We need a small quadcopter in a rolling cage: it flies over what it can't pass and rolls along the floor the rest of the time, to save the battery. Our crews survey plant rooms, warehouses and the spaces under conveyors, always with the machine in sight. We build our own field kit and would make about five of these a year. They'll get knocked about, so think middle money, with cheap repairs. A broken arm, motor or propeller has to be changed on site with hand keys and no soldering.

It has to roll through a 450 mm square hatch with room to steer, and weigh under 600 g ready to go. I want at least 5 minutes in the air or 20 minutes of rolling from one charge. It will bump into walls and come down hard at about 1 m/s, and the blades mustn't touch the cage when it does. The places are dry but dusty. Leave enough lift for a 30 g camera; the camera and its mount are a later job.

Use the packs we already carry: three-cell lithium polymer, 11.1 V, 1,350 mAh, 25C, 34 x 66 x 21 mm, 95 g, with an XT30 plug. Our handsets work at 2.4 GHz and the ground station at 915 MHz, so it needs a receiver and a telemetry radio for those. And plugging in the pack must never be able to start the rotors, because somebody's hand will be inside the cage at that moment.

---

## What the hatch, the pack and the bumps ask

I leave 40 mm each side of the hatch for steering, so the machine may be 370 mm wide. My mass budget is 450 g. Adding up the pieces gives about 515 g, so I size the loads for 515 g, a weight of 5.05 N.

Twenty minutes of rolling on 80% of the pack allows 1.35 x 0.8 x 60 / 20 = 3.2 A. Hover takes about 8 A. Rolling therefore has to need far less thrust than flying.

## One axle, and no wheel motors

| Choice | Taken | Alternative | Why the alternative loses |
|---|---|---|---|
| Cage | Barrel on one axle, 330 diameter x 370 | Sphere in a gimbal | Blade tips span 2 x (108 + 63.5) = 343 mm across the diagonal. With 16 mm of clearance and 13 mm of structure a side it is about 401 mm before any gimbal ring, which leaves 24 mm a side in the hatch |
| Push on the floor | Rotor thrust, body tilted | Gearmotor between body and cage | It can only push against the hanging body: 0.38 kg x 9.81 x 20 mm = 75 mN·m, or 0.45 N at the tread. Beyond that the body swings round |
| Propeller | 127 mm, three blades | 152 mm | With the same gap between tips the cage grows about 25 mm a side, to 420 mm wide, and leaves 15 mm a side |

The four rotors serve both ways of moving. The body pitches about the shaft, part of the thrust pushes the axle, and the cage rolls on two hoops. Yawing steers it. No wire crosses the cage joint.

The body's centre of mass lies about 20 mm under the shaft (estimate), so it hangs level. Holding 30 degrees of pitch takes 75 x sin 30 = 37.5 mN·m, a difference of 37.5 / 76.4 = 0.49 N between front and rear rotors.

## A cage that gives, but not as far as the blades

Each end has a hub, a hoop and eight ribs of 2.4 mm polycarbonate. Eight carbon strips, 6 x 1 mm on edge, join the ends. Slots locate the joints; thread soaked in flexible epoxy holds them.

The blades pass about 18 mm from a rail and 16 mm from the knots at the hoops. I estimate the cage at 3.5 N/mm. The two shaft ends add 14 N/mm in series (3EI/L³ each, L 135 mm, E 120 GPa), which makes 2.8 N/mm. At 1 m/s:

- stroke: 1 x √(0.515 / 2800) = 13.6 mm
- force: 1 x √(2800 x 0.515) = 38 N, or about 20 N a hoop
- touching down on one hoop, the near shaft clamp sees 20 x (104 + 33) / 66 = 42 N

A hoop loaded between two ribs sees 20 x 124 / 4 / 16.9 = 37 MPa, against about 62 for polycarbonate. At the ribs' slots it is only 5 mm deep; the stress there, with the notch, still has to be worked out.

## The cage joint

The shaft is a carbon tube, 5.95 x 4 mm. Its bending stress is 20 x 135 / 16.5 = 164 MPa, modest for pultruded carbon.

Plain flanged bushes, 6 x 8 x 10, run on it. With friction of 0.2 they take 0.2 x 5.05 x 3 = 3 mN·m, which is 0.02 N at the tread. Ball bearings would gain nothing worth having. A ring on each side of the thin hub keeps the bush square. Collars and PTFE washers leave 0.4 mm of end float, so a flexed cage doesn't bind. Carbon plugs in the tube's ends back its wall against the collars' screws.

## Rotors: torque needed and available

The 1,800 rpm/V motor gives 0.0053 N·m per ampere, less 0.4 A of idle current.

| | Current | Torque | Motor's limit |
|---|---|---|---|
| Hover | 2.7 A | 0.012 N·m | 0.015 rated |
| Full throttle, full pack | 5.4 A | 0.027 N·m | 0.029 peak |

Copper loss in hover is 2.7² x 0.45 = 3.3 W, carried off by the propeller's wash. Thrust at 11.1 V is about 2.6 N a rotor, so 10.4 / 5.05 = 2.1 times the weight. Drive is direct, and two ball bearings in each motor carry the rotor.

The motor hangs under a hollow arm, 27 mm deep at the root. Aluminium sleeves through the arm's head take the mount screws' preload, so the plastic doesn't creep under it.

## Packing the body round a shaft

The shaft passes between the power board and the flight board, with 2.1 mm under the upper one. Two split clamps hold it on the centre deck. The pack slides in under this deck from the front, between the arm roots, against a stop. A strap pulls it back and up into a foam grip.

Four 10 A speed controllers lie in the arms. Each arm's plug passes through a slot in the deck to the power board; a second latching connector joins controller and motor. Both are rated 8 A, against 5.4 A. Full throttle draws 22 A in all, under the 30 A fuse and the pack's 34 A. The XT30 socket is rated 15 A with 30 A peaks, so full throttle is for bursts.

A latch on the flight board gates all four throttles. Plugging in the pack clears it, and so does the arming switch when off.

## Making five a year

Moulds can't pay at five sets a year. Flat pieces are laser-cut, or cut by water jet where they're polycarbonate, which a laser chars; deep ones are printed, round ones turned.

| Piece | Material | Process and what it asks |
|---|---|---|
| Hub, hoop, rib | PC sheet, 2.4 mm | Water jet; flat profiles, round slot roots in hoop and rib, bush seat reamed |
| Clamp saddle, cap | PC, 6 mm | Water jet, then drilled on edge; saddle tapped |
| Collar | PC | Turned, cross-tapped |
| Bearing ring | Acetal | Turned, bored 8 H7 |
| Centre deck, lower deck, battery stop | ABS sheet | Laser; the centre deck's dowel holes drilled in a jig |
| Arm, post, hood, aerial foot | ABS | Printed; arm and post laid so that they bend along the layers |
| Motor mount | Aluminium 6061 | Laser, drilled, tapped |
| Mount sleeve, propeller adapter | Aluminium 6061 | Turned |
| Pad, grip pad | Foam | Laser |
| Power and flight boards | FR4 | Etched, placed |

Motors, propellers, controllers, radios, connectors, bushes and carbon sections are bought.

## Assembly and repair

1. Build the centre deck with power board, clamps and shaft.
2. Fit the finished arms with their posts, then stop, lower deck, strap and pad.
3. Fit the flight board. Plug in the hood's leads with the hood held 50 mm up, and screw it down.
4. Fit propellers, then inner collars, baskets, outer collars, rails and lashings.
5. Slide in the pack.

An arm comes off once the hood, the lower deck and its post are unscrewed and its plug is pulled. For a motor, the propeller and its adapter come off first, then the screws and the connector; it needs a new cable tie.

## Check against the brief

| Target | Verdict |
|---|---|
| 450 mm hatch | Met: 370 x 330 x 330 mm |
| Under 600 g | Met on the sum, about 515 g, though 65 g over my budget; to be weighed |
| 5 min flight | To be tested; 1.35 x 0.8 x 60 / 8 = 8 min of calm hover |
| 20 min rolling | To be tested; rolling drag is about 0.05 x 5.05 = 0.25 N on a smooth floor |
| 1 m/s without blade contact | To be tested; 13.6 mm of stroke in 16 mm |
| 30 g camera | Met for lift: 10.4 / 5.35 = 1.9 times the weight |
| Our pack | Met; its 34 mm goes between arm roots about 38 apart, and foam, pack and strap take 4 + 21 + 1.5 = 26.5 mm of the 27 in height |
| 2.4 GHz and 915 MHz | Met for the bands, with a receiver and a telemetry radio on the hood; pairing isn't shown, and needs the makes of your handsets and ground station |
| Site repair | Arm, motor and propeller come off by screws, nut and plugs, with no soldering; reaching them through the cage is to be tested |
| No start on plugging in | Latch provided; to be tested |
| Dust | To be tested; bushes and motors are unsealed |
| Middle cost, cheap repairs | Not costed; a set and its spares have to be priced before release |

Weak spots:

- Above about 1.2 m/s a bump can bring the cage to the blades.
- End-on, the shaft's tip meets a wall before the cage does. Nothing springs there, so the shaft may slip in its clamps; to be tested. If it slips, the tips need soft buffers, which aren't in the model yet.
- A rib that took a whole 20 N alone would see 20 x 68 / 14.4 = 94 MPa, beyond polycarbonate, and at the hub, where it is only 3.6 mm deep, up to 20 x 65 / 5.2 = 250 MPa. The hoop has to spread the load; how far it does must be worked out. Unless that brings both under 62 MPa, the ribs need more depth at the hub or thicker sheet, which adds weight and stiffens the cage. Before release, repeated drops at 1 m/s and full weight, with a rib in line with the blow, must also leave every rib straight and uncracked.
- Blades pass 3.6 mm over the posts' feet; how far blade and arm bend in a 1 m/s landing has to be set against that.
- A broken rib means thread, epoxy and curing time on the bench.
- The pack has no protection chip; fuse, alarm and the controllers' cut-off guard it.
- Turning rotors are stopped from the handset, not by hand.

design.py (build123d, millimetres) builds the pieces and their assembly, and ends with product, the parts list, where each made piece names the folder of its shop programs. Its other words: bodies: what moves as one, the first standing still; joins: how the copies of a body hold; joints: a tree, each at 0 in the pose drawn; rolls: how it runs on the floor; cables: drawn only; order: each copy with the way it comes from, and how far; show: about six seconds of the product at work; along: threaded on before the wire is fixed; yearly: how many are made in a year; spec: the ratings, loads, sizes and flows of such a product; drives: what moves each axis; balances: it walks, flies, swims or balances. Part 1 of 2:

FILE: design.py
"""A quadrotor on a shaft in a free-rolling cage. X runs along the shaft, Y is the way it rolls."""

import functools
import math

from build123d import *


# ---- Cage: clear polycarbonate sheet and carbon strip. X from the middle, radii from the shaft
CAGE_R = 165
STATIONS = 8
CAGE_ANGLE = 19
SHEET = 2.4  # 3/32 inch
SLOT = SHEET + 0.25
HOOP_X, HOOP_W = 104, 6.5
SWELL, SWELL_R = 5.5, 8  # the hoop is deeper behind each slot, at the lashing
ROOT_R = 1.2  # round roots of the hoop's slots and the ribs' seats
HUB_X, HUB_R, HUB_RIM, SPOKE_W = 172, 77, 4.5, 4.5
WINDOW_ROOT_R, WINDOW_CORNER_R = 4, 8
NODE_R, NODE_BLEND = 6, 8  # the swelling of the hub's rim at each spoke
NODE_AT = 73
HUB_SLOT_R = 74.5  # floor of the ribs' slots
KNOT_R, KNOT_HOLE, KNOT_HOLE_PITCH = 72, 2.5, 6.8  # the thread's holes in the hub
RELIEF_W, RELIEF_DEPTH = 11, 1  # the lashings lie flush with the tread
RIB_W, RIB_TAIL, RIB_END_R, RIB_SHOULDER, RIB_ARC_R = 6, 15, 62, 3, 103
RIB_R = CAGE_R - RELIEF_DEPTH
RAIL_R = RIB_R - RIB_W / 2
HALVING_R = RIB_R - RIB_W  # where hoop and rib meet: the rib keeps its whole depth, as it carries the rail's bending
LUG_H, LUG_REACH, LUG_RAMP, LUG_BLEND = 1, 4, 3, 4  # the rib's two lugs, between which the hoop sits
RAIL_T, RAIL_L, BOND = 1, 205, 0.05
THREAD = 1.2  # pitch of the turns of a lashing
WHIP_X = HOOP_X - 11
# Each basket is turned by this much, so that the rails lie beside its ribs' tails.
BASKET_TURN = math.degrees(math.asin((SHEET / 2 + BOND + RAIL_T / 2) / RAIL_R))

# ---- Shaft and bearings
BUSH_BORE, BUSH_D, BUSH_L, BUSH_FLANGE_D, BUSH_FLANGE_T, BUSH_LEAD = 6, 8, 10, 12, 1, 0.5  # flanged plain bush 6 x 8 x 10; its seat is 8 H7
SHAFT_D = BUSH_BORE - 0.05  # a 6 mm tube, ground to run in the bushes
SHAFT_BORE, SHAFT_L = 4, 370
SHAFT_PLUG_D, SHAFT_PLUG_L = SHAFT_BORE - 0.1, 30  # bonded into each end, under both collars
RING_BORE = BUSH_D  # 8 H7, like the hub's seat: the bush brings the interference, and its bore closes no further than it is sold to
RING_L = (BUSH_L - BUSH_FLANGE_T - SHEET) / 2
BUSH_X = HUB_X - SHEET / 2 - RING_L - BUSH_FLANGE_T  # the flange's inboard face
THRUST_T, END_FLOAT = 0.5, 0.4
COLLAR_D, COLLAR_L, COLLAR_BORE = 15, 6, BUSH_BORE
COLLAR_SCREW_D, COLLAR_SCREW_PITCH, COLLAR_SCREW_L, COLLAR_SCREWS = 3, 0.5, 4, (0, 90)  # two M3 set screws, at these angles
EDGE = 0.4  # chamfer of turned edges

# ---- Body. Heights are from the shaft, and "along" is from the middle out along an arm
ARM_Z = -18  # top of the arms
MOTOR_AT = 108
ARM_ROOT, ARM_W, ARM_DEPTH, ARM_WALL, ARM_TOP = 32, 16, 27, 1.25, 1.6
CHANNEL_FROM, HEAD_FROM, HEAD_T = 47, 97.5, 3.8
HEAD_FLARE = 87  # where the arm begins to widen
ARM_TIP, NOSE_W, HEAD_W = 126.5, 9, 29
ARM_SLOTS, ARM_SLOT_L, ARM_SLOT_W = (62, 84), 15, 2.5
FOOT_VENT_AT = 48.5  # a round vent in line with the slots, just outside the post's foot
SIDE_VENT_AT, SIDE_VENT = (45, -13), (7, 2)  # a short slot in each side of the root: along and height; length and width
TUNNEL_W, TUNNEL_H, TUNNEL_Z = 13, 14.5, -ARM_DEPTH / 2  # way for the wires through the root
DOWEL_AT, SCREW_AT = 36.5, 43.5
DOWEL_D, DOWEL_L, DOWEL_HOLE, DOWEL_DEPTH = 2, 10, 2.05, 4.5  # ISO 2338, captive between arm and post
INSERT_D, INSERT_L, INSERT_DEPTH = 3, 4, 5.5  # M2 heat-set insert, drawn at the size of its hole; its knurl is larger and melts into the wall
M2_CLEAR, M3_CLEAR = 2.4, 3.4
TIE_AT, TIE_W, TIE_T, TIE_DEPTH = 83, 2.5, 0.8, 13
CRADLE_END, CRADLE_L, CRADLE_H = 85.5, 7, 10.4  # two ribs in the channel, on which the tie holds the motor's connector
MOUNT_T, MOUNT_HOLE, MOUNT_SCREW_HOLE = 2.28, 6, 2.2  # 0.09 inch sheet
MOUNT_LUGS = [(14, 0), (0, 10), (0, -10)]
SLEEVE_SEAT, SLEEVE_PRESS, SLEEVE_BORE, SLEEVE_LEAD = 3, 0.03, 2.1, 0.15  # sleeves through the arm's head take the mount screws' preload
MOUNT_Z = ARM_Z - HEAD_T - MOUNT_T
DECK_T, BELLY_T = 2.5, 1.5  # centre deck and lower deck
DECK_Z = ARM_Z + DECK_T  # top of the centre deck
DECK_EDGE, DECK_NOSE, DECK_REACH, DECK_TONGUE = 27, 24, 47, 12  # front and rear edge and its width; the corners on the arms
DECK_WINDOW = (50, 19, 5)
WIRE_HOLE_AT, WIRE_HOLE = 28.75, (7.5, 10, 2)  # each arm's plug passes through its slot
BELLY_Z = ARM_Z - ARM_DEPTH - BELLY_T  # underside of the lower deck
PAD_REACH, PAD_W, PAD_WAIST_R, PAD_T, PAD_HOLE = 65, 17, 42, 24, 4.5
BELLY_WINDOW, BELLY_CORNER = 46, 8  # through lower deck and pad: it cools the battery and lets a key reach the stack's screws
POST_W, POST_H, FOOT_H = 7, 41.5, 5
FOOT_SEAT_D, FOOT_SEAT_DEPTH = 4.4, 2.2  # the foot's screw is sunk, as the blade tips pass over it
POST_HOLES = (12, 19, 26, 33)
CLAMP_X, CLAMP_T, CLAMP_R, CLAMP_GAP, CLAMP_PITCH, CLAMP_SEAT = 33, 6, 12, 0.6, 14, 7
CLAMP_TAP = 6.5  # M2 in the saddle, from above and from below

# ---- Rotors
MOTOR_D, MOTOR_L, MOTOR_BASE_D, MOTOR_BASE_T = 20, 19, 19, 3.5
MOTOR_PCD, MOTOR_SHAFT, MOTOR_SHAFT_OUT = 12, 3, 13  # four M2 holes on the circle
NOTCH_DEPTH, NOTCH_L = 0.4, 3.2  # two notches in the shaft, whose shoulders keep the adapter on
MOTOR_TUBE_D, MOTOR_TUBE_L, MOTOR_BEARING_D, MOTOR_BEARING_W = 7.6, 14.6, 6, 2.5  # MR63 bearings
STATOR_D, STATOR_L, STATOR_Z, TEETH, MAGNETS = 15.6, 7, -9, 12, 14
ADAPTER_Z, ADAPTER_D, ADAPTER_L = -17.5, 9, 8.5
ADAPTER_BORE_L, ADAPTER_DRILL, ADAPTER_DRILL_L, ADAPTER_SCREW_Z = 6.8, 2.8, 7.4, 3
ADAPTER_SCREW_D, ADAPTER_SCREW_L, ADAPTER_SCREWS = 3, 3, (0, 180)  # two M3 set screws, opposite for balance
STUD_D, STUD_PITCH, STUD_L = 5, 0.8, 14  # M5 propeller seat
RELIEF_D, RELIEF_FROM, RELIEF_L = 3.8, 4, 1.6  # thread relief
PROP_HUB_D, PROP_HUB_L, PROP_PITCH, PROP_ROOT_ANGLE = 10, 6, 76, 22
PROP_Z = ADAPTER_Z + ADAPTER_L
# Blade sections: radius, leading edge, trailing edge, thickness
BLADE = [(3.2, 3, -3, 2.2), (8, 4, -4.4, 2), (14, 5.8, -6, 1.6), (22, 7.3, -6.7, 1.4), (32, 7.7, -6.7, 1.3),
         (45, 6.4, -6.2, 1.1), (55, 4.4, -5.5, 0.9), (61, 2.8, -4.9, 0.8), (62.7, 1.9, -4.3, 0.7), (63.4, 0.3, -2.9, 0.5)]
# Each rotor: its arm's heading, its hand (1 anticlockwise from above), where a blade points
ROTORS = [(45, 1, 38), (135, -1, 92), (225, 1, 40), (315, -1, 95)]

# ---- Electrics
STACK_PITCH, BOARD_T, BOARD_HOLE = 30.5, 1.6, 3.2  # the usual 30.5 mm M3 flight-board pattern
SPACER_L, STANDOFF_L = 4, 15
POWER_Z = DECK_Z + SPACER_L
FLIGHT_Z = POWER_Z + BOARD_T + STANDOFF_L
POWER_W, POWER_CORNER, FLIGHT_W, FLIGHT_CORNER = 40, 4.2, 42, 4
WING_REACH, WING_W = 29.2, 28  # carry the arms' sockets out from under the flight board
XT30_AT, XT30_PITCH, XT30_HOLE, XT30_W, XT30_H, XT30_L, XT30_PLUG_L = (-4, -14), 5, 1.9, 10.2, 5.2, 13.1, 9  # XT30PW socket, by its pins; minus is at -X
XT30_LEG_PITCH, XT30_LEG_Y, XT30_LEG_HOLE = 11, -10, 1  # its two soldered anchor legs
TONGUE_X, TONGUE_W, TONGUE_REACH = 1, 26, 26.5  # carries two sockets out to the hood's face, so that fingers can grip their plugs
# Connectors: pitch, length beyond the pitches, width, socket's height, mated height
JST_PH, JST_ZH, NANO_FIT = (2, 1.9, 4.5, 6, 8), (1.5, 1.5, 3.5, 4.5, 6.5), (2.5, 0.9, 3.5, 9.9, 17)
NANO_NOSE, CATCH_Z, CATCH_H, LATCH_W = 7, 6, 0.9, 3
NANO_CRIMP_L = 7  # the wire-to-wire housing is longer than the header by its crimps
PLUG_GRIP = 0.04  # a plug is a little over its socket's mouth
DRIVE_AT = (26.3, 8.8)  # each arm's Nano-Fit socket on the power board, mirrored to its corner
# No two leads to the flight board have the same plug. Each socket: family, ways, x, y, turn
SOCKET_EDGE, SOCKET_SIDE = 16.5, 5.6
LINK_SOCKET = (JST_PH, 7, 0, SOCKET_EDGE, 180)  # on both boards
SWITCH_SOCKET = (JST_ZH, 2, SOCKET_SIDE, -SOCKET_EDGE, 0)
RECEIVER_SOCKET = (JST_PH, 3, SOCKET_EDGE, -SOCKET_SIDE, 90)
RADIO_SOCKET = (JST_PH, 4, -SOCKET_EDGE, -SOCKET_SIDE, 270)
ALARM_SOCKET_AT = (9.5, -20.2)  # JST PH, two ways, side entry, on the power board, by its pins
ESC_AT, ESC_SIZE = 61, (22, 12, 5)
# The phase wires, along the arm and from its top
PHASE_D, PHASE_BEND_R, PHASE_GAP = 1.1, 3.4, 0.05
PHASE_TURN_AT, PHASE_CROSS = 91, 1.5  # the controller's leads turn back here; one that crosses another turns this much further out
PHASE_SWERVE_AT, PHASE_SWERVE, PHASE_LANE = 95.5, 60, 5  # the motor's leads swerve by this angle to a lane beside the cradle
PHASE_LOOP_AT, PHASE_LOOP_Z, PHASE_RISE = 49, -17, (6.5, 2.5)  # their slack loop, which rises to the plug between these distances behind it
BATTERY_SIZE, BATTERY_Y = (34, 66, 21), 2
BATTERY_NOSE, BATTERY_TAIL = BATTERY_Y - BATTERY_SIZE[1] / 2, BATTERY_Y + BATTERY_SIZE[1] / 2
BATTERY_EDGE = 2.5
GRIP_SIZE, GRIP_SQUEEZE = (22, 50, 4), 1  # the strap draws the battery into the foam
BATTERY_Z = ARM_Z - GRIP_SIZE[2] + GRIP_SQUEEZE - BATTERY_SIZE[2] / 2
STRAP_W, STRAP_T, STRAP_L = 12, 1.5, 250  # its loop takes 192, its lap 46 and its free tail 12
STRAP_LAP_FROM, STRAP_TAIL, STRAP_TAIL_ANGLE = 22, 12, 20  # the lap runs from this y over the deck's rear edge and down behind the stop
STRAP_SLOT = (STRAP_W + 2, 6)  # through the foot of the stop, level with the bay's floor
STOP_W, STOP_TAB, STOP_PLAY, STOP_MARGIN = 22, 19, 0.2, 3  # the wall behind the battery, tabbed into both decks
STOP_Y = BATTERY_TAIL + DECK_T / 2
STOP_REACH = STOP_Y + DECK_T / 2 + STOP_MARGIN
BALANCE_PLUG_AT, BALANCE_TURN = (20, -49, -28), 30
HOOD_Z = DECK_Z + POST_H
HOOD_W, HOOD_T, SKIRT_T, SKIRT_W, SKIRT_LONG, SKIRT_SHORT = 58, 1.4, 0.9, 40, 32, 8
GUSSET_T, GUSSET_ROOT, GUSSET_TIP = 1.8, 7.5, 2.5  # behind the long skirts' edges
TOP_Z = HOOD_Z + HOOD_T
RECEIVER_AT, RECEIVER_SIZE = (17, 2), (20, 42, 10)
RADIO_AT, RADIO_SIZE = (-16, 3), (18, 36, 8)
RECEIVER_HOLE, RADIO_HOLE, PLUG_SLOT, LEAD_HOLE = (12.8, -24.5), (-12.8, -20.5), (10.6, 5.4), 7.5  # the plugs of the radios and the switch pass through these
ALARM_AT, ALARM_SIZE = (11.5, 14), (17, 10, 36)  # x and z
RIDGE_W, RIDGE_FROM, RIDGE_LOW, RIDGE_HIGH = 10, -18, 8, 18
TURRET_Y, TURRET_D, TURRET_H, TURRET_DOME = 21, 13, 25, 5.5
RIDGE_SCREWS = (-11.5, TURRET_Y)
AERIAL_Y, AERIAL_D, AERIAL_BORE, AERIAL_L, AERIAL_SEAT = 10, 3, 2, 72, 9
AERIAL_WAY_Z = 4.5
SWITCH_W, SWITCH_H, SWITCH_STEM, SWITCH_TRAVEL, SWITCH_CAP_D, SWITCH_TOP = 5.8, 7, 2.8, 2, 8, 12.5
# The arming button lies right over the shaft, so that a push cannot swing the body, and sunk in a well, so that a knock cannot work it
WELL_D, WELL_LEAD, BUTTON_SUNK = 10.4, 0.5, 0.3
SWITCH_Z = TOP_Z + RIDGE_HIGH - BUTTON_SUNK - SWITCH_TOP
SWITCH_SEAT = SWITCH_H - 0.6  # the switch stands proud of the well's floor, so that its cap clears it at full stroke

UP = (Align.CENTER, Align.CENTER, Align.MIN)
DOWN = (Align.CENTER, Align.CENTER, Align.MAX)


def outline(corners):
    """A polygon. A corner is (x, y) or (x, y, radius)."""
    face = Face(Wire.make_polygon([c[:2] for c in corners]))
    for x, y, radius in (c for c in corners if len(c) > 2):
        face = face.fillet_2d(radius, [face.vertices().sort_by_distance((x, y, 0))[0]])
    return face if face.normal_at().Z > 0 else -face


def both_sides(half):
    """The corners of an outline that is symmetric about X."""
    return half + [(c[0], -c[1], *c[2:]) for c in reversed(half)]


def polar(radius, angle):
    return radius * math.cos(math.radians(angle)), radius * math.sin(math.radians(angle))


def corners_between(sketch, low, high):
    return [v for v in sketch.vertices() if low < math.hypot(v.X, v.Y) < high]


# ---------------------------------------------------------------- cage

@functools.cache
def make_hoop():
    inside = CAGE_R - HOOP_W
    with BuildSketch() as opening:
        Circle(inside)
        with PolarLocations(inside - SWELL + SWELL_R, STATIONS):
            Circle(SWELL_R, mode=Mode.SUBTRACT)
        fillet(corners_between(opening, inside - 0.1, inside + 0.1), SWELL_R)
    with BuildPart() as hoop:
        with BuildSketch():
            Circle(CAGE_R)
            add(opening.sketch, mode=Mode.SUBTRACT)
            with PolarLocations(RIB_R, STATIONS):
                Rectangle(HOOP_W, RELIEF_W, align=(Align.MIN, Align.CENTER), mode=Mode.SUBTRACT)
            with PolarLocations(HALVING_R + ROOT_R, STATIONS):
                Rectangle(HOOP_W, SLOT, align=(Align.MIN, Align.CENTER), mode=Mode.SUBTRACT)
                SlotCenterToCenter(SHEET, 2 * ROOT_R, rotation=90, mode=Mode.SUBTRACT)
        extrude(amount=SHEET)
    return hoop.part


@functools.cache
def make_hub():
    half = 180 / STATIONS
    with BuildSketch() as window:
        tip = SPOKE_W / 2 / math.sin(math.radians(half))
        far = polar(HUB_R, half)
        Polygon((tip, 0), (tip + far[0] * 2, -far[1] * 2), (tip + far[0] * 2, far[1] * 2), align=None)
        Circle(HUB_R - HUB_RIM, mode=Mode.INTERSECT)
        fillet(corners_between(window, 0, HUB_R / 2), WINDOW_ROOT_R)
        fillet([v for v in corners_between(window, HUB_R / 2, HUB_R) if abs(v.Y) > 1], WINDOW_CORNER_R)
    with BuildPart() as hub:
        with BuildSketch() as wheel:
            Circle(HUB_R)
            with PolarLocations(NODE_AT, STATIONS):
                Circle(NODE_R)
            fillet(corners_between(wheel, HUB_R - 0.1, HUB_R + 0.1), NODE_BLEND)
            with PolarLocations(0, STATIONS, half):
                add(window.sketch, mode=Mode.SUBTRACT)
            with PolarLocations(HUB_SLOT_R, STATIONS):
                Rectangle(2 * NODE_R, SLOT, align=(Align.MIN, Align.CENTER), mode=Mode.SUBTRACT)
            with PolarLocations(KNOT_R, STATIONS), GridLocations(0, KNOT_HOLE_PITCH, 1, 2):
                Circle(KNOT_HOLE / 2, mode=Mode.SUBTRACT)
            Circle(BUSH_D / 2, mode=Mode.SUBTRACT)
        extrude(amount=SHEET)
    return hub.part


@functools.cache
def make_rib():
    """X along the shaft, Y the radius. The outer edge runs out flush with the hub's outer face."""
    outer, inner, tail = HUB_X + SHEET / 2, HUB_X + SHEET / 2 - RIB_W, HOOP_X - RIB_TAIL
    shoulder, under = HOOP_X + RIB_SHOULDER, RIB_R - RIB_W
    with BuildPart() as rib:
        with BuildSketch() as side:
            with BuildLine():
                Polyline((shoulder, RIB_R), (tail, RIB_R), (tail, under), (shoulder - 1, under))
                RadiusArc((shoulder - 1, under), (inner, HUB_R), RIB_ARC_R - RIB_W)
                Polyline((inner, HUB_R), (inner, RIB_END_R), (outer - SHEET, RIB_END_R), (outer - SHEET, HUB_SLOT_R), (outer, HUB_SLOT_R), (outer, HUB_R))
                RadiusArc((shoulder, RIB_R), (outer, HUB_R), RIB_ARC_R)
            make_face()
            fillet(side.vertices().sort_by_distance((inner, RIB_END_R, 0))[0], 2)
            fillet(side.vertices().group_by(Axis.X)[0], 1)
            with Locations((HOOP_X, under)):
                Polygon((-LUG_REACH - LUG_RAMP, 0), (-LUG_REACH, -LUG_H), (2 * LUG_REACH, -LUG_H), (2 * LUG_REACH, 0), align=None)
            fillet([v for v in side.vertices() if abs(v.Y - under) < 2 * LUG_H and abs(v.X - HOOP_X) < 2 * LUG_REACH], LUG_BLEND)
            with Locations((HOOP_X, HALVING_R - ROOT_R)):
                SlotCenterToCenter(SHEET, 2 * ROOT_R, mode=Mode.SUBTRACT)
        extrude(amount=SHEET)
    return rib.part


@functools.cache
def make_rail():
    with BuildPart() as rail:
        Box(RAIL_L, RAIL_T, RIB_W)
    return rail.part


def turns(width, height, count, radius):
    """Turns of thread side by side along Z, filled with glue."""
    with BuildPart(mode=Mode.PRIVATE) as one:
        with BuildSketch():
            RectangleRounded(width, height, radius)
        extrude(amount=THREAD / 2, both=True)
        chamfer(one.edges().filter_by(Plane.XY), 0.3 * THREAD)
    first, *rest = [Pos(0, 0, (k - (count - 1) / 2) * THREAD) * one.part for k in range(count)]
    return first.fuse(*rest)


# A station has X along the shaft and Z along the radius.
FLAT = Pos(0, 0, -SHEET / 2)
RIB_PLACE = Rot(90, 0, 0) * FLAT
HOOP_PLACE = Pos(HOOP_X, 0, 0) * Rot(0, 90, 0) * FLAT
HUB_PLACE = Pos(HUB_X, 0, 0) * Rot(0, 90, 0) * FLAT
RAIL_PLACE = Pos(0, 0, RAIL_R)
RAIL_IN_STATION = Rot(-BASKET_TURN, 0, 0) * RAIL_PLACE


@functools.cache
def make_hoop_lashing():
    """Two bands of thread across the joint of hoop, rib and rail."""
    top, bottom = CAGE_R - 0.1, CAGE_R - HOOP_W - SWELL - 0.9
    bands = [Pos(HOOP_X, 0, (top + bottom) / 2) * Rot(0, 0, way * 45) * Rot(90, 0, 0) * turns(11.5, top - bottom - less, 4, 2) for way, less in ((1, 0), (-1, 0.3))]
    bound = [HOOP_PLACE * make_hoop(), RIB_PLACE * make_rib(), RAIL_IN_STATION * make_rail()]
    with BuildPart() as lashing:
        add(bands)
        add(bound, mode=Mode.SUBTRACT)
    return lashing.part


@functools.cache
def make_whipping():
    """Thread round the rail and the rib's tail."""
    band = Pos(WHIP_X, (BOND + RAIL_T) / 2, RAIL_R) * Rot(0, 90, 0) * turns(RIB_W + 1.7, SHEET + BOND + RAIL_T + 1.7, 3, 1.2)
    with BuildPart() as whipping:
        add(band)
        with Locations((WHIP_X, (BOND + RAIL_T) / 2, RAIL_R)):
            Box(RIB_TAIL, SHEET + BOND + RAIL_T + 0.02, RIB_W + 0.02, mode=Mode.SUBTRACT)
    return whipping.part


@functools.cache
def make_hub_lashing():
    """Thread through the hub's two holes and over the rib's end."""
    band = Pos(HUB_X + (SHEET - RIB_W) / 2, 0, KNOT_R) * turns(RIB_W + 2.2, KNOT_HOLE_PITCH + 2.8, 4, 2.2)
    bound = [HUB_PLACE * make_hub(), RIB_PLACE * make_rib()]
    with BuildPart() as lashing:
        add(band)
        add(bound, mode=Mode.SUBTRACT)
    return lashing.part


# ---------------------------------------------------------------- shaft and bearings

def tube(outside, bore, length, edge=0.0):
    with BuildPart() as part:
        Cylinder(outside / 2, length, align=UP)
        Cylinder(bore / 2, length, align=UP, mode=Mode.SUBTRACT)
        if edge:
            chamfer(part.edges().filter_by(GeomType.CIRCLE), edge)
    return part.part


def make_shaft():
    return tube(SHAFT_D, SHAFT_BORE, SHAFT_L, 0.3)


def make_shaft_plug():
    """It backs the tube's wall against the collars' set screws."""
    with BuildPart() as plug:
        Cylinder(SHAFT_PLUG_D / 2, SHAFT_PLUG_L, align=UP)
        chamfer(plug.edges().filter_by(GeomType.CIRCLE), 0.3)
    return plug.part


def make_bush():
    """The flange's underside is z = 0."""
    with BuildPart() as bush:
        with Locations((0, 0, BUSH_FLANGE_T - BUSH_L)):
            Cylinder(BUSH_D / 2, BUSH_L, align=UP)
        chamfer(bush.edges().filter_by(GeomType.CIRCLE).sort_by(Axis.Z)[0], BUSH_LEAD, BUSH_LEAD * math.tan(math.radians(30)), reference=bush.faces().filter_by(GeomType.CYLINDER)[0])
        Cylinder(BUSH_FLANGE_D / 2, BUSH_FLANGE_T, align=UP)
        Cylinder(BUSH_BORE / 2, 3 * BUSH_L, mode=Mode.SUBTRACT)
        rims = bush.edges().filter_by(GeomType.CIRCLE)
        chamfer(rims.group_by(Axis.Z)[-1].sort_by(SortBy.RADIUS)[0], 0.3 * BUSH_FLANGE_T)
        fillet(rims.group_by(Axis.Z)[-1].sort_by(SortBy.RADIUS)[-1], 0.2 * BUSH_FLANGE_T)
    return bush.part


def make_bearing_ring():
    """Pressed on the bush at each side of the hub, it keeps the bush square in the thin sheet."""
    return tube(BUSH_FLANGE_D, RING_BORE, RING_L, EDGE)


def make_thrust_washer():
    return tube(BUSH_FLANGE_D, BUSH_BORE + 0.2, THRUST_T)


def collar_seats(radius):
    return [Rot(0, 0, angle) * Plane.YZ.location * Pos(0, COLLAR_L / 2, radius) for angle in COLLAR_SCREWS]


def make_collar():
    with BuildPart() as collar:
        add(tube(COLLAR_D, COLLAR_BORE, COLLAR_L, EDGE))
        with Locations(*collar_seats(0)):
            Cylinder(COLLAR_SCREW_D / 2, COLLAR_D, align=UP, mode=Mode.SUBTRACT)
    return collar.part


def make_clamp_saddle():
    """X across the shaft, Y up from it."""
    with BuildPart() as saddle:
        with BuildSketch():
            add(outline([(-CLAMP_R, -CLAMP_GAP / 2), (-CLAMP_R, -CLAMP_R / 2, 10), (2 - CLAMP_R, DECK_Z), (CLAMP_R - 2, DECK_Z), (CLAMP_R, -CLAMP_R / 2, 10), (CLAMP_R, -CLAMP_GAP / 2)]))
            Circle(SHAFT_D / 2, mode=Mode.SUBTRACT)
        extrude(amount=CLAMP_T)
        with Locations(Plane.XZ * Pos(0, CLAMP_T / 2)), GridLocations(CLAMP_PITCH, 0, 2, 1):
            Cylinder(1.6 / 2, 4 * CLAMP_R, mode=Mode.SUBTRACT)
            with Locations((0, 0, CLAMP_GAP / 2)):
                Cylinder(2 / 2, CLAMP_TAP, align=UP, mode=Mode.SUBTRACT)
            with Locations((0, 0, -DECK_Z)):
                Cylinder(2 / 2, CLAMP_TAP, align=DOWN, mode=Mode.SUBTRACT)
    return saddle.part


def make_clamp_cap():
    with BuildPart() as cap:
        with BuildSketch():
            Circle(CLAMP_R)
            with Locations((0, CLAMP_GAP / 2)):
                Rectangle(3 * CLAMP_R, 2 * CLAMP_R, align=(Align.CENTER, Align.MAX), mode=Mode.SUBTRACT)
            with Locations((0, CLAMP_SEAT)), GridLocations(CLAMP_PITCH + 10, 0, 2, 1):
                RectangleRounded(15, CLAMP_R, 0.5, align=(Align.CENTER, Align.MIN), mode=Mode.SUBTRACT)  # seats of the screws
            Circle(SHAFT_D / 2, mode=Mode.SUBTRACT)
        extrude(amount=CLAMP_T)
        with Locations(Plane.XZ * Pos(0, CLAMP_T / 2)), GridLocations(CLAMP_PITCH, 0, 2, 1):
            Cylinder(M2_CLEAR / 2, 4 * CLAMP_R, mode=Mode.SUBTRACT)
    return cap.part


# ---------------------------------------------------------------- frame

def head_corners(origin=0):
    """One side of the arm's head, which the motor mount shares."""
    half = [(MOTOR_AT + 1, HEAD_W / 2, 7), (ARM_TIP - 7.5, NOSE_W / 2, 5), (ARM_TIP, NOSE_W / 2, 4)]
    return [(x - origin, y, r) for x, y, r in half]


def make_arm():
    """A channel, open below. X from the middle of the body, Z from its top."""
    side = outline([(ARM_ROOT, 0), (ARM_ROOT, -ARM_DEPTH), (70, -ARM_DEPTH, 25), (89, -10.5, 16), (HEAD_FROM - 0.2, -9.5, 1),
                    (HEAD_FROM - 0.2, -HEAD_T), (ARM_TIP, -HEAD_T), (ARM_TIP, 0)])
    plan = outline(both_sides([(ARM_ROOT, ARM_W / 2, 5), (HEAD_FLARE, ARM_W / 2, 50), *head_corners()]))
    channel = outline(both_sides([(CHANNEL_FROM, ARM_W / 2 - ARM_WALL, 0.5), (HEAD_FLARE, ARM_W / 2 - ARM_WALL, 40), (HEAD_FROM + 1, ARM_W / 2 + 1.9)]))
    with BuildPart() as arm:
        extrude(plan, amount=-ARM_DEPTH)
        chamfer(arm.edges().group_by(Axis.Z)[-1], 0.7)
        with BuildSketch(Plane.XZ):
            add(side)
        extrude(amount=HEAD_W, both=True, mode=Mode.INTERSECT)
        with BuildSketch(Plane.XY.offset(-HEAD_T)):
            add(channel)
        extrude(amount=-ARM_DEPTH, mode=Mode.SUBTRACT)
        with BuildSketch(Plane.XZ):  # the roof thickens toward the head
            Polygon((CHANNEL_FROM, -ARM_TOP), (CHANNEL_FROM, -HEAD_T), (HEAD_FROM - 2, -HEAD_T), (HEAD_FLARE, -ARM_TOP), align=None)
        extrude(amount=ARM_W / 2 - ARM_WALL, both=True, mode=Mode.SUBTRACT)
        with BuildSketch(Plane.YZ.offset(ARM_ROOT)) as tunnel:
            with Locations((0, TUNNEL_Z)):
                Rectangle(TUNNEL_W, TUNNEL_H)
            chamfer(tunnel.vertices().group_by(Axis.Y)[0], 3)  # so that it prints without support
        extrude(amount=CHANNEL_FROM - ARM_ROOT, mode=Mode.SUBTRACT)
        with BuildSketch(Plane.XZ), Locations(SIDE_VENT_AT):
            SlotOverall(*SIDE_VENT)
        extrude(amount=ARM_W, both=True, mode=Mode.SUBTRACT)
        with Locations((CRADLE_END - CRADLE_L / 2, 0, 0)), GridLocations(0, ARM_SLOT_W + ARM_WALL, 1, 2):
            Box(CRADLE_L, ARM_WALL, CRADLE_H, align=DOWN)
        with BuildSketch():
            with Locations(*[(x, 0) for x in ARM_SLOTS]):
                SlotOverall(ARM_SLOT_L, ARM_SLOT_W)
            with Locations((FOOT_VENT_AT, 0)):
                Circle(ARM_SLOT_W / 2)
            with Locations((MOTOR_AT, 0)):
                Circle(ADAPTER_D / 2 + 1)
                with PolarLocations(MOTOR_PCD / 2, 4, 45):
                    Circle(2.4)  # room for the heads of the motor's screws
                with Locations(*MOUNT_LUGS):
                    Circle(SLEEVE_SEAT / 2)
        extrude(amount=-HEAD_T, mode=Mode.SUBTRACT)
        with Locations((TIE_AT, 0, -TIE_DEPTH)):
            Box(TIE_W + 0.5, HEAD_W, ARM_DEPTH, align=DOWN, mode=Mode.SUBTRACT)  # seat of the cable tie
        with Locations((DOWEL_AT, 0, 0)):
            Cylinder(DOWEL_HOLE / 2, DOWEL_DEPTH, align=DOWN, mode=Mode.SUBTRACT)
        with Locations((SCREW_AT, 0, 0)):
            Cylinder(INSERT_D / 2, INSERT_DEPTH, align=DOWN, mode=Mode.SUBTRACT)
        with Locations((DOWEL_AT, 0, -ARM_DEPTH), (SCREW_AT, 0, -ARM_DEPTH)):
            Cylinder(INSERT_D / 2, INSERT_DEPTH, align=UP, mode=Mode.SUBTRACT)
    return arm.part


def make_motor_mount():
    """Its heel lies just clear of the ends of the arm's webs."""
    heel = ARM_W / 2 + (HEAD_W - ARM_W) / 2 * (HEAD_FROM - HEAD_FLARE) / (MOTOR_AT + 1 - HEAD_FLARE)
    with BuildPart() as mount:
        with BuildSketch():
            add(outline(both_sides([(HEAD_FROM - MOTOR_AT, heel, 2), *head_corners(MOTOR_AT)])))
            Circle(MOUNT_HOLE / 2, mode=Mode.SUBTRACT)
            with PolarLocations(MOTOR_PCD / 2, 4, 45):
                Circle(MOUNT_SCREW_HOLE / 2, mode=Mode.SUBTRACT)
            with Locations(*MOUNT_LUGS):
                Circle(2 / 2, mode=Mode.SUBTRACT)  # M2
        extrude(amount=MOUNT_T)
    return mount.part


def make_mount_sleeve():
    """The screw's head is drawn tight on it, metal to metal, and laps over the arm's plastic."""
    with BuildPart() as sleeve:
        add(tube(SLEEVE_SEAT + SLEEVE_PRESS, SLEEVE_BORE, HEAD_T))
        chamfer(sleeve.faces().sort_by(Axis.Z)[0].outer_wire().edges(), SLEEVE_LEAD)
    return sleeve.part


def stop_tongue():
    """What each deck adds at the rear, to carry the battery's stop."""
    half = DECK_NOSE / 2
    return outline([(half, BELLY_WINDOW / 2 + 1), (half, STOP_REACH, 2), (-half, STOP_REACH, 2), (-half, BELLY_WINDOW / 2 + 1)])


def make_centre_deck():
    """Each side is a beam from arm to arm, with a saddle of the shaft at its middle."""
    side, end = (DECK_REACH + DECK_TONGUE / 2) / math.sqrt(2), (DECK_REACH - DECK_TONGUE / 2) / math.sqrt(2)
    rear = [(end, side, 2), (DECK_NOSE / 2, DECK_EDGE), (-DECK_NOSE / 2, DECK_EDGE), (-end, side, 2), (-side, end, 2)]
    with BuildPart() as deck:
        with BuildSketch():
            add(outline(both_sides([(side, end, 2), *rear])))
            add(stop_tongue())
            RectangleRounded(*DECK_WINDOW, mode=Mode.SUBTRACT)
            with PolarLocations(WIRE_HOLE_AT, 4, 45):
                RectangleRounded(*WIRE_HOLE, mode=Mode.SUBTRACT)
            for at, d in ((DOWEL_AT, DOWEL_HOLE), (SCREW_AT, M2_CLEAR)):
                with PolarLocations(at, 4, 45):
                    Circle(d / 2, mode=Mode.SUBTRACT)
            with GridLocations(STACK_PITCH, STACK_PITCH, 2, 2):
                Circle(M3_CLEAR / 2, mode=Mode.SUBTRACT)
            with GridLocations(2 * CLAMP_X, CLAMP_PITCH, 2, 2):
                Circle(M2_CLEAR / 2, mode=Mode.SUBTRACT)
            with Locations((0, STOP_Y)):
                Rectangle(STOP_TAB + STOP_PLAY, DECK_T + STOP_PLAY, mode=Mode.SUBTRACT)
        extrude(amount=DECK_T)
    return deck.part


def make_battery_stop():
    """Y up from the lower deck. The battery's tail bears on it; the strap passes through its foot and up behind it."""
    with BuildPart() as stop:
        with BuildSketch():
            RectangleRounded(STOP_W, ARM_DEPTH, 0.5, align=(Align.CENTER, Align.MIN))
            with Locations((0, ARM_DEPTH / 2)):
                RectangleRounded(STOP_TAB, ARM_DEPTH + 2 * DECK_T, 0.5)
            RectangleRounded(*STRAP_SLOT, 0.8, align=(Align.CENTER, Align.MIN), mode=Mode.SUBTRACT)
        extrude(amount=DECK_T)
    return stop.part


def belly_outline():
    """The cross with hollow sides that the lower deck and the pad share."""
    with BuildSketch(mode=Mode.PRIVATE) as cross:
        for heading in (45, 135):
            RectangleRounded(2 * PAD_REACH, PAD_W, 5, rotation=heading)
        fillet(corners_between(cross, 0, PAD_W), PAD_WAIST_R)
        RectangleRounded(BELLY_WINDOW, BELLY_WINDOW, BELLY_CORNER, mode=Mode.SUBTRACT)
    return cross.sketch


def make_lower_deck():
    cross = belly_outline()
    with BuildPart() as deck:
        with BuildSketch():
            add(cross)
            add(stop_tongue())
            for at in (DOWEL_AT, SCREW_AT):
                with PolarLocations(at, 4, 45):
                    Circle(M2_CLEAR / 2, mode=Mode.SUBTRACT)
            with Locations((0, STOP_Y)):
                Rectangle(STOP_TAB + STOP_PLAY, DECK_T + STOP_PLAY, mode=Mode.SUBTRACT)
        extrude(amount=BELLY_T)
    return deck.part


def make_pad():
    cross = belly_outline()
    with BuildPart() as pad:
        with BuildSketch():
            add(cross)
            for at in (DOWEL_AT, SCREW_AT):
                with PolarLocations(at, 4, 45):
                    Circle(PAD_HOLE / 2, mode=Mode.SUBTRACT)  # ways to the lower deck's screws
        extrude(amount=PAD_T)
    return pad.part


def make_post():
    """X from the middle of the body, Z up from the centre deck."""
    inner, outer = DOWEL_AT - POST_W / 2, DOWEL_AT + POST_W / 2
    with BuildPart() as post:
        with BuildSketch(Plane.XZ):
            add(outline([(inner, 0), (DECK_REACH, 0), (DECK_REACH, FOOT_H, 1), (outer, FOOT_H, 1), (outer, POST_H), (inner, POST_H)]))
            with Locations(*[(DOWEL_AT, z) for z in POST_HOLES]):
                Circle(3 / 2, mode=Mode.SUBTRACT)
        extrude(amount=POST_W / 2, both=True)
        with Locations((SCREW_AT, 0, 0)):
            Cylinder(M2_CLEAR / 2, FOOT_H, align=UP, mode=Mode.SUBTRACT)
        with Locations((SCREW_AT, 0, FOOT_H)):
            Cylinder(FOOT_SEAT_D / 2, FOOT_SEAT_DEPTH, align=DOWN, mode=Mode.SUBTRACT)
        with Locations((DOWEL_AT, 0, 0)):
            Cylinder((DOWEL_D + 0.3) / 2, DOWEL_DEPTH, align=UP, mode=Mode.SUBTRACT)
        with Locations((DOWEL_AT, 0, POST_H)):
            Cylinder(INSERT_D / 2, INSERT_DEPTH, align=DOWN, mode=Mode.SUBTRACT)
    return post.part


def make_hood():
    """Z from the posts' tops. Long skirts cover the boards in front and behind; the sides stay open for air and the shaft."""
    with BuildPart() as hood:
        with BuildSketch():
            RectangleRounded(HOOD_W, HOOD_W, 3)
            for heading in (45, 135):
                RectangleRounded(2 * DOWEL_AT + POST_W, POST_W, 1, rotation=heading)
        extrude(amount=HOOD_T)
        with GridLocations(0, HOOD_W - SKIRT_T, 1, 2):
            Box(SKIRT_W, SKIRT_T, SKIRT_LONG, align=DOWN)
        with BuildSketch(*(Plane.YZ.offset(side * (SKIRT_W - GUSSET_T) / 2) for side in (1, -1))):
            edge = HOOD_W / 2
            Polygon((edge, 0), (edge - GUSSET_ROOT, 0), (edge - GUSSET_TIP, -SKIRT_LONG), (edge, -SKIRT_LONG), align=None)
            mirror(about=Plane.YZ)
        extrude(amount=GUSSET_T / 2, both=True)
        with GridLocations(HOOD_W - SKIRT_T, 0, 2, 1):
            Box(SKIRT_T, SKIRT_W, SKIRT_SHORT, align=DOWN)
        with BuildSketch(Plane.XZ), Locations((TONGUE_X, -SKIRT_LONG)):
            RectangleRounded(TONGUE_W, 10, 2)  # notch for the plugs of the battery and the alarm
        extrude(amount=HOOD_W, mode=Mode.SUBTRACT)
        chamfer(hood.faces().sort_by(Axis.Z)[-1].outer_wire().edges(), 0.4)
        with BuildSketch():
            with PolarLocations(DOWEL_AT, 4, 45):
                Circle(M2_CLEAR / 2)
            with Locations(*[(0, y) for y in RIDGE_SCREWS]):
                Circle(M2_CLEAR / 2)
            with Locations(RECEIVER_HOLE, RADIO_HOLE):
                RectangleRounded(*PLUG_SLOT, 0.8)
            Circle(LEAD_HOLE / 2)
            with Locations(RECEIVER_AT, RADIO_AT):
                RectangleRounded(10, 24, 3)  # under the radios, to save weight
        extrude(amount=HOOD_T, mode=Mode.SUBTRACT)
    return hood.part


def make_aerial_foot():
    """The ridge between the two radios holds the aerial tube and the arming switch. Its knob is the grip for lifting the hood and steadying the body."""
    seat = SWITCH_Z - TOP_Z
    with BuildPart() as foot:
        with BuildSketch(Plane.YZ):
            add(outline([(RIDGE_FROM, 0), (TURRET_Y, 0), (TURRET_Y, RIDGE_HIGH), (AERIAL_Y - 4, RIDGE_HIGH, 12), (RIDGE_FROM, RIDGE_LOW, 4)]))
        extrude(amount=RIDGE_W / 2, both=True)
        fillet([e for e in foot.edges() if abs(e.center().X) > 1 and e.center().Z > 1 and e.center().Y < TURRET_Y - 1], 2.5)
        with Locations((0, TURRET_Y, 0)):
            Cylinder(TURRET_D / 2, TURRET_H, align=UP)
        fillet(foot.edges().sort_by(Axis.Z)[-1], TURRET_DOME)
        Cylinder(TURRET_D / 2, RIDGE_HIGH, align=UP)
        with Locations((0, 0, RIDGE_HIGH)):
            Cylinder(WELL_D / 2, RIDGE_HIGH - seat - SWITCH_SEAT, align=DOWN, mode=Mode.SUBTRACT)
            Cone(WELL_D / 2, WELL_D / 2 + WELL_LEAD, WELL_LEAD, align=DOWN, mode=Mode.SUBTRACT)
        with Locations((0, 0, seat)):
            Box(SWITCH_W + 0.3, SWITCH_W + 0.3, SWITCH_H, align=UP, mode=Mode.SUBTRACT)
            Box(SWITCH_W - 0.8, SWITCH_W - 0.6, seat, align=DOWN, mode=Mode.SUBTRACT)  # the switch's plug passes through
        with Locations((0, AERIAL_Y, AERIAL_SEAT)):
            Cylinder((AERIAL_D + 0.3) / 2, TURRET_H, align=UP, mode=Mode.SUBTRACT)
            Cylinder(AERIAL_BORE / 2 + 0.2, AERIAL_SEAT - AERIAL_WAY_Z, align=DOWN, mode=Mode.SUBTRACT)
        with Locations((0, AERIAL_Y, AERIAL_WAY_Z)):
            Cylinder(2, TURRET_D, rotation=(0, 90, 0), mode=Mode.SUBTRACT)
        with Locations(*[(0, y, 0) for y in RIDGE_SCREWS]):
            Cylinder(INSERT_D / 2, INSERT_DEPTH, align=UP, mode=Mode.SUBTRACT)
    return foot.part


def make_grip_pad():
    with BuildPart() as grip:
        with BuildSketch():
            RectangleRounded(*GRIP_SIZE[:2], 3)
        extrude(amount=GRIP_SIZE[2])
    return grip.part


# ---------------------------------------------------------------- rotors
# The motor's mounting face is z = 0: the bell hangs below it and the shaft rises through it.

def make_motor_base():
    with BuildPart() as base:
        Cylinder(MOTOR_BASE_D / 2, MOTOR_BASE_T, align=DOWN)
        chamfer(base.edges().sort_by(Axis.Z)[-1], 0.5)
        Cylinder(MOTOR_TUBE_D / 2, MOTOR_TUBE_L, align=DOWN)
        Cylinder(MOTOR_BEARING_D / 2 - 0.5, MOTOR_TUBE_L, align=DOWN, mode=Mode.SUBTRACT)
        with Locations((0, 0, 0), (0, 0, MOTOR_BEARING_W - MOTOR_TUBE_L)):
            Cylinder(MOTOR_BEARING_D / 2, MOTOR_BEARING_W, align=DOWN, mode=Mode.SUBTRACT)
        with PolarLocations(MOTOR_PCD / 2, 4, 45):
            Cylinder(2 / 2, MOTOR_BASE_T, align=DOWN, mode=Mode.SUBTRACT)  # M2
    return base.part


def make_motor_stator():
    with BuildPart() as stator:
        with BuildSketch(Plane.XY.offset(STATOR_Z)):
            Circle(STATOR_D / 2)
            Circle(STATOR_D / 2 - 0.6, mode=Mode.SUBTRACT)
            with PolarLocations(STATOR_D / 2, TEETH, 180 / TEETH):
                Rectangle(2, 0.8, mode=Mode.SUBTRACT)  # between the teeth's shoes
            Circle(MOTOR_TUBE_D / 2 + 0.8)
            with PolarLocations(5.9, TEETH):
                Rectangle(3, 1)
            Circle(MOTOR_TUBE_D / 2, mode=Mode.SUBTRACT)
        extrude(amount=STATOR_L / 2, both=True)
        with BuildPart(mode=Mode.PRIVATE) as coil:
            with BuildSketch(Plane.YZ.offset(4.8)):
                RectangleRounded(2.4, STATOR_L + 2, 1)
            extrude(amount=2.2)
        with Locations((0, 0, STATOR_Z)), PolarLocations(0, TEETH):
            add(coil.part)
    return stator.part


def make_motor_bearing():
    with BuildPart() as bearing:
        add(tube(MOTOR_BEARING_D, MOTOR_SHAFT + 0.01, MOTOR_BEARING_W))
        with Locations((0, 0, 0), (0, 0, MOTOR_BEARING_W - 0.2)):
            add(tube(MOTOR_BEARING_D - 0.8, MOTOR_SHAFT + 0.8, 0.2), mode=Mode.SUBTRACT)  # shields
    return bearing.part


def make_motor_bell():
    rim, lip, cap = MOTOR_D / 2, -MOTOR_BASE_T - 0.4, -MOTOR_TUBE_L
    with BuildPart() as bell:
        with BuildSketch(Plane.XZ):
            Polygon((rim - 0.8, lip), (rim - 0.8, cap), (4.5, cap - 2), (1.9, cap - 1), (1.9, cap - 0.05), (MOTOR_SHAFT / 2, cap - 0.05), (MOTOR_SHAFT / 2, -MOTOR_L),
                    (3, -MOTOR_L), (3.5, 0.6 - MOTOR_L), (rim - 1, cap - 1.5), (rim, cap - 0.3), (rim, lip), align=None)
        revolve(axis=Axis.Z)
        with Locations((0, 0, cap)), PolarLocations(6.4, 6):
            Cylinder(1.7, MOTOR_L, align=DOWN, mode=Mode.SUBTRACT)  # vents
        with Locations((0, 0, STATOR_Z)), PolarLocations(STATOR_D / 2 + 0.9, MAGNETS):
            Box(1.3, 2.8, STATOR_L)
    return bell.part


def make_motor_shaft():
    with BuildPart() as shaft:
        with Locations((0, 0, -MOTOR_L)):
            Cylinder(MOTOR_SHAFT / 2, MOTOR_L + MOTOR_SHAFT_OUT, align=UP)
        chamfer(shaft.edges().sort_by(Axis.Z)[-1], 0.2)
        with Locations((0, 0, 0.05)):
            add(tube(5, MOTOR_SHAFT - 0.5, 0.6))  # its retaining clip
        with Locations((0, 0, ADAPTER_Z + ADAPTER_SCREW_Z - MOUNT_Z)), PolarLocations(MOTOR_SHAFT - NOTCH_DEPTH, len(ADAPTER_SCREWS)):
            Box(MOTOR_SHAFT, MOTOR_SHAFT, NOTCH_L, mode=Mode.SUBTRACT)
    return shaft.part


def adapter_profile():
    """Radius and height of the adapter's outside, from its foot up."""
    body, stud, seat, top = ADAPTER_D / 2, STUD_D / 2, ADAPTER_L, ADAPTER_L + STUD_L
    groove = seat + RELIEF_FROM
    return [(body - EDGE, 0), (body, EDGE), (body, seat - EDGE), (body - EDGE, seat), (stud, seat), (stud, groove), (RELIEF_D / 2, groove),
            (RELIEF_D / 2, groove + RELIEF_L), (stud, groove + RELIEF_L), (stud, top - 0.6), (stud - 0.6, top)]


def make_prop_adapter():
    point = ADAPTER_DRILL / 2 / math.tan(math.radians(59))
    bore = [(0, ADAPTER_DRILL_L + point), (ADAPTER_DRILL / 2, ADAPTER_DRILL_L), (ADAPTER_DRILL / 2, ADAPTER_BORE_L),
            (MOTOR_SHAFT / 2, ADAPTER_BORE_L), (MOTOR_SHAFT / 2, 0.3), (MOTOR_SHAFT / 2 + 0.3, 0)]
    with BuildPart() as adapter:
        with BuildSketch(Plane.XZ):
            Polygon(*adapter_profile(), (0, ADAPTER_L + STUD_L), *bore, align=None)
        revolve(axis=Axis.Z)
        with Locations(Plane.YZ * Pos(0, ADAPTER_SCREW_Z)):
            Cylinder(ADAPTER_SCREW_D / 2, 2 * ADAPTER_D, mode=Mode.SUBTRACT)  # M3
    return adapter.part


def propeller(hand):
    """Three twisted blades; hand 1 lifts when it turns anticlockwise, seen from above."""
    sections = []
    for radius, lead, trail, thick in BLADE:
        twist = min(math.degrees(math.atan(PROP_PITCH / (2 * math.pi * radius))), PROP_ROOT_ANGLE)
        slope = math.tan(math.radians(twist))
        at = lambda share, rise: (radius, hand * (y := trail + share * (lead - trail)), PROP_HUB_L / 2 + y * slope + rise * thick)
        back = Edge.make_spline([Vector(at(*p)) for p in ((0, 0), (0.3, 0.6), (0.65, 0.85), (0.92, 0.5), (1, 0))])
        face = Edge.make_spline([Vector(at(*p)) for p in ((1, 0), (0.9, -0.2), (0.6, -0.15), (0.3, -0.15), (0, 0))])
        sections.append(Wire([back, face]))
    blade = Solid.make_loft(sections)
    with BuildPart() as prop:
        Cylinder(PROP_HUB_D / 2, PROP_HUB_L, align=UP, rotation=(0, 0, 60))
        with PolarLocations(0, 3):
            add(blade)
        Cylinder((STUD_D + 0.05) / 2, PROP_HUB_L, align=UP, mode=Mode.SUBTRACT)
    return prop.part


def make_propeller_ccw():
    return propeller(1)


def make_propeller_cw():
    return propeller(-1)


# ---------------------------------------------------------------- electrics

def make_power_board():
    with BuildPart() as board:
        with BuildSketch() as plan:
            Rectangle(POWER_W, POWER_W)
            chamfer(plan.vertices(), POWER_CORNER)
            with Locations((TONGUE_X, 0)):
                Rectangle(TONGUE_W, TONGUE_REACH, align=(Align.CENTER, Align.MAX))
            Rectangle(2 * WING_REACH, WING_W)
            on_tongue = lambda v: v.Y < 1 - POWER_W / 2 and abs(v.X - TONGUE_X) < TONGUE_W / 2 + 1
            fillet([v for v in plan.vertices() if on_tongue(v) or abs(abs(v.Y) - WING_W / 2) < 0.1], 1.2)
            with Locations((XT30_AT[0], XT30_AT[1] + XT30_LEG_Y)), GridLocations(XT30_LEG_PITCH, 0, 2, 1):
                Circle(XT30_LEG_HOLE / 2, mode=Mode.SUBTRACT)
            with Locations(XT30_AT), GridLocations(XT30_PITCH, 0, 2, 1):
                Circle(XT30_HOLE / 2, mode=Mode.SUBTRACT)
            with GridLocations(STACK_PITCH, STACK_PITCH, 2, 2):
                Circle(BOARD_HOLE / 2, mode=Mode.SUBTRACT)
        extrude(amount=BOARD_T)
    return board.part


def make_flight_board():
    with BuildPart() as board:
        with BuildSketch():
            RectangleRounded(FLIGHT_W, FLIGHT_W, FLIGHT_CORNER)
            with GridLocations(STACK_PITCH, STACK_PITCH, 2, 2):
                Circle(BOARD_HOLE / 2, mode=Mode.SUBTRACT)
        extrude(amount=BOARD_T)
    return board.part

def make_jst_socket(family, ways):
    pitch, ends, width, height, _ = family
    length = pitch * ways + ends
    with BuildPart() as socket:
        Box(length, width, height, align=UP)
        with Locations((0, 0, 1.5)):
            Box(length - 1, width - 1, height, align=UP, mode=Mode.SUBTRACT)
            with Locations((0, width / 2, 0)):
                Box(pitch * (ways - 1), 2, height, align=UP, mode=Mode.SUBTRACT)  # keyway
    return socket.part


def make_jst_plug(family, ways):
    pitch, ends, width, height, mated = family
    length = pitch * ways + ends
    with BuildPart() as plug:
        with Locations((0, 0, 1.5)):
            Box(length - 1 + PLUG_GRIP, width - 1 + PLUG_GRIP, height - 1.5, align=UP)
            with Locations((0, width / 2 - 0.5, 0)):
                Box(pitch * (ways - 1) - 0.2, 1, height - 1.5, align=UP)  # key
        with Locations((0, 0, height)):
            Box(length, width, mated - height, align=UP)
    return plug.part


def make_drive_socket():
    """Molex Nano-Fit, three ways; its catch is at +Y, and keys it."""
    pitch, ends, width, height, _ = NANO_FIT
    length = 3 * pitch + ends
    with BuildPart() as socket:
        Box(length, width, height, align=UP)
        with Locations((0, 0, height)):
            Box(length - 1, width - 1, NANO_NOSE, align=DOWN, mode=Mode.SUBTRACT)
        with BuildSketch(Plane.YZ), Locations((width / 2, CATCH_Z)):
            Polygon((0, 0), (CATCH_H, 0), (CATCH_H, 0.4), (0, 2), align=None)
        extrude(amount=LATCH_W / 2, both=True)
    return socket.part


def make_phase_socket():
    """Molex Nano-Fit wire-to-wire housing: the header's mouth and catch, with three crimped pins behind them."""
    pitch, ends, width, _, _ = NANO_FIT
    with BuildPart() as socket:
        add(make_drive_socket())
        Box(3 * pitch + ends, width, NANO_CRIMP_L, align=DOWN)
        with Locations((0, 0, -NANO_CRIMP_L)), GridLocations(pitch, 0, 3, 1):
            Box(pitch - 0.7, pitch - 0.7, 2, align=UP, mode=Mode.SUBTRACT)  # the wires enter here
    return socket.part


def make_drive_plug():
    pitch, ends, width, height, mated = NANO_FIT
    length, lever = 3 * pitch + ends, CATCH_H + 0.2
    with BuildPart() as plug:
        with Locations((0, 0, height)):
            Box(length, width, mated - height, align=UP)
            Box(length - 1.1, width - 1.1, NANO_NOSE - 0.2, align=DOWN)
        with BuildSketch(Plane.YZ), Locations((width / 2, 0)):  # the latch: hook, lever, thumb pad and root
            Polygon((lever, CATCH_Z - 1.4), (lever + 0.8, CATCH_Z - 1.4), (lever + 0.8, mated - 3), (lever + 1.7, mated - 0.5), (lever, mated - 0.5), (lever, mated - 2),
                    (0, mated - 2), (0, mated - 3.5), (lever, mated - 3.5), (lever, CATCH_Z - 0.05), (CATCH_H - 0.5, CATCH_Z - 0.05), align=None)
        extrude(amount=LATCH_W / 2, both=True)
    return plug.part


def xt30_section(wall):
    """Keyed by its bevelled side, which is minus."""
    w, h = XT30_W / 2 - wall, XT30_H - wall
    return outline([(w, wall), (1.4 - w, wall), (-w, wall + 1.4), (-w, h - 1.4), (1.4 - w, h), (w, h)])


def make_battery_socket():
    """Its pins' line is y = 0 and its mouth faces -Y."""
    with BuildPart() as socket:
        with BuildSketch(Plane.XZ.offset(4)):
            add(xt30_section(0))
        extrude(amount=XT30_L - 4)
        with BuildSketch(Plane.XZ.offset(XT30_L)):
            add(xt30_section(0.6))
        extrude(amount=-5.5, mode=Mode.SUBTRACT)
        with GridLocations(XT30_PITCH, 0, 2, 1):
            with Locations((0, 0, -BOARD_T - 0.6)):
                Cylinder(0.9, BOARD_T + XT30_H / 2 + 1.6, align=UP)
            with Locations((0, -2.2, XT30_H / 2)):
                Cylinder(0.8, 4.4, rotation=(90, 0, 0))
        with Locations((0, XT30_LEG_Y, 0)), GridLocations(XT30_LEG_PITCH, 0, 2, 1):
            Box(1, 2, XT30_H - 1.4, align=UP)
            Cylinder(XT30_LEG_HOLE / 2 - 0.1, BOARD_T + 0.6, align=DOWN)
    return socket.part


def make_battery_plug():
    with BuildPart() as plug:
        with BuildSketch(Plane.XZ.offset(XT30_L)):
            add(xt30_section(0))
        extrude(amount=XT30_PLUG_L)
        with BuildSketch(Plane.XZ.offset(XT30_L)):
            add(xt30_section(0.58))  # a little over the socket's mouth, so that it grips
        extrude(amount=-5.5)
        with Locations((0, -XT30_L - XT30_PLUG_L / 2, XT30_H)), GridLocations(0, 1.6, 1, 4):
            Box(XT30_W - 4, 0.8, 0.6, mode=Mode.SUBTRACT)  # grip
    return plug.part


def block(size, radius):
    with BuildPart() as part:
        Box(*size, align=UP)
        fillet(part.edges(), radius)
    return part.part


def make_speed_controller():
    return block(ESC_SIZE, 1.2)


def make_battery():
    return block(BATTERY_SIZE, BATTERY_EDGE)


def make_balance_plug():
    """JST XH, four ways; the wires enter at +Y."""
    with BuildPart() as plug:
        Box(10.5, 7.5, 4)
        with Locations((0, 3.25, 0)):
            Box(12.3, 1, 4)
        with Locations((0, -1, 2)), GridLocations(7, 0, 2, 1):
            Box(0.8, 5, 1.4)  # keys
    return plug.part


def make_strap():
    """Lengthwise round battery, stop and centre deck: it draws the battery back against the stop and up into the grip pad.

    It closes behind the stop. Opened, it stays threaded and gives slack enough to swing aside of the battery's nose.
    """
    low, high = BATTERY_Z - BATTERY_SIZE[2] / 2, BATTERY_Z + BATTERY_SIZE[2] / 2
    back, slot_top = STOP_Y + DECK_T / 2, ARM_Z - ARM_DEPTH + STRAP_SLOT[1]
    inside = outline([(BATTERY_NOSE, low, BATTERY_EDGE), (BATTERY_TAIL - 1.6, low, BATTERY_EDGE), (back, slot_top), (STOP_REACH, ARM_Z), (STOP_REACH, DECK_Z),
                      (-DECK_EDGE, DECK_Z), (BATTERY_NOSE, high, BATTERY_EDGE)])
    with BuildSketch(mode=Mode.PRIVATE) as lap:
        add(inside)
        offset(amount=2 * STRAP_T)
        with Locations((STRAP_LAP_FROM, slot_top)):
            Rectangle(STOP_REACH, 2 * ARM_DEPTH, align=(Align.MIN, Align.MIN), mode=Mode.INTERSECT)
        with Locations((back + STRAP_T, slot_top)):
            Rectangle(STRAP_T, STRAP_TAIL, rotation=STRAP_TAIL_ANGLE, align=(Align.MIN, Align.MAX))  # the tail by which it is pulled tight
    with BuildPart() as strap:
        with BuildSketch(Plane.YZ):
            add(inside)
            offset(amount=STRAP_T)
            add(lap.sketch)
            add(inside, mode=Mode.SUBTRACT)
        extrude(amount=STRAP_W / 2, both=True)
    return strap.part


def make_receiver():
    with BuildPart() as receiver:
        add(block(RECEIVER_SIZE, 1.2))
        with BuildSketch(Plane.XY.offset(RECEIVER_SIZE[2])), Locations((0, 5)):
            RectangleRounded(RECEIVER_SIZE[0] - 5, 26, 1)
        extrude(amount=-0.3, mode=Mode.SUBTRACT)  # recess for its label
    return receiver.part


def make_radio():
    length, width, height = RADIO_SIZE[1], RADIO_SIZE[0], RADIO_SIZE[2]
    with BuildPart() as radio:
        add(block((width, length, height - 2), 1.5))
        with Locations((0, 4, height - 4)):
            add(block((width - 4, length - 14, 4), 1))  # the screening can under the sleeve
    return radio.part


def make_alarm():
    with BuildPart() as alarm:
        add(block(ALARM_SIZE, 2))
        with Locations(Plane.XZ.offset(ALARM_SIZE[1] / 2) * Pos(0, ALARM_SIZE[2] - 9)):
            Cylinder(6, 0.4, align=DOWN, mode=Mode.SUBTRACT)
            Cylinder(2, 3, align=DOWN, mode=Mode.SUBTRACT)  # sound hole
    return alarm.part


def make_aerial_tube():
    return tube(AERIAL_D, AERIAL_BORE, AERIAL_L)


def make_switch_body():
    with BuildPart() as body:
        Box(SWITCH_W, SWITCH_W, SWITCH_H, align=UP)
        with Locations((0, 0, SWITCH_H)):
            Box(SWITCH_STEM + 0.2, SWITCH_STEM + 0.2, 3, mode=Mode.SUBTRACT)
        with Locations((0, 0, SWITCH_H - 0.7)):
            Box(SWITCH_STEM + 1.2, SWITCH_STEM + 1.2, SWITCH_TRAVEL + 1.05, align=DOWN, mode=Mode.SUBTRACT)
        with GridLocations(2, 4.5, 3, 2):
            Box(0.6, 0.3, 3.5, align=DOWN)
    return body.part


def make_switch_button():
    with BuildPart() as button:
        with Locations((0, 0, SWITCH_H - 1.75)):
            Box(SWITCH_STEM + 1, SWITCH_STEM + 1, 1, align=UP)
            Box(SWITCH_STEM, SWITCH_STEM, 5, align=UP)
        with Locations((0, 0, SWITCH_TOP)):
            Cylinder(SWITCH_CAP_D / 2, SWITCH_TOP - SWITCH_H - SWITCH_TRAVEL - 0.2, align=DOWN)
        fillet(button.edges().sort_by(Axis.Z)[-1], 2)
    return button.part


def make_arm_tie():
    """Drawn shut round the arm, its head underneath. The motor's connector stands proud of the tie's seats, so that the tie presses it onto its cradle."""
    pitch, ends, width, _, _ = NANO_FIT
    side, edge, low = ARM_W / 2 + 0.25, (3 * pitch + ends) / 2, -CRADLE_H - width
    inside = outline([(side, 0), (-side, 0), (-side, -TIE_DEPTH), (-edge, low), (edge, low), (side, -TIE_DEPTH)])
    with BuildPart() as tie:
        with BuildSketch(Plane.YZ):
            add(inside)
            offset(amount=TIE_T)
            add(inside, mode=Mode.SUBTRACT)
        extrude(amount=TIE_W / 2, both=True)
        with Locations((0, 0, low)):
            Box(4.5, 5, 3.6, align=DOWN)
    return tie.part


# ---------------------------------------------------------------- standard parts

def hex_socket(top, key, depth):
    with BuildPart(mode=Mode.PRIVATE) as socket:
        with BuildSketch(Plane.XY.offset(top)):
            RegularPolygon(key / 2, 6, major_radius=False)
        extrude(amount=-depth)
    return socket.part


def make_cap_screw(length):
    """ISO 4762, M2."""
    d, head, key = 2, 3.8, 1.5
    with BuildPart() as screw:
        Cylinder(head / 2, d, align=UP)
        Cylinder(d / 2, length, align=DOWN)
        rims = screw.edges().filter_by(GeomType.CIRCLE).sort_by(Axis.Z)
        chamfer([rims[0], rims[-1]], 0.1 * d)
        add(hex_socket(d, key, 0.55 * d), mode=Mode.SUBTRACT)
    return screw.part
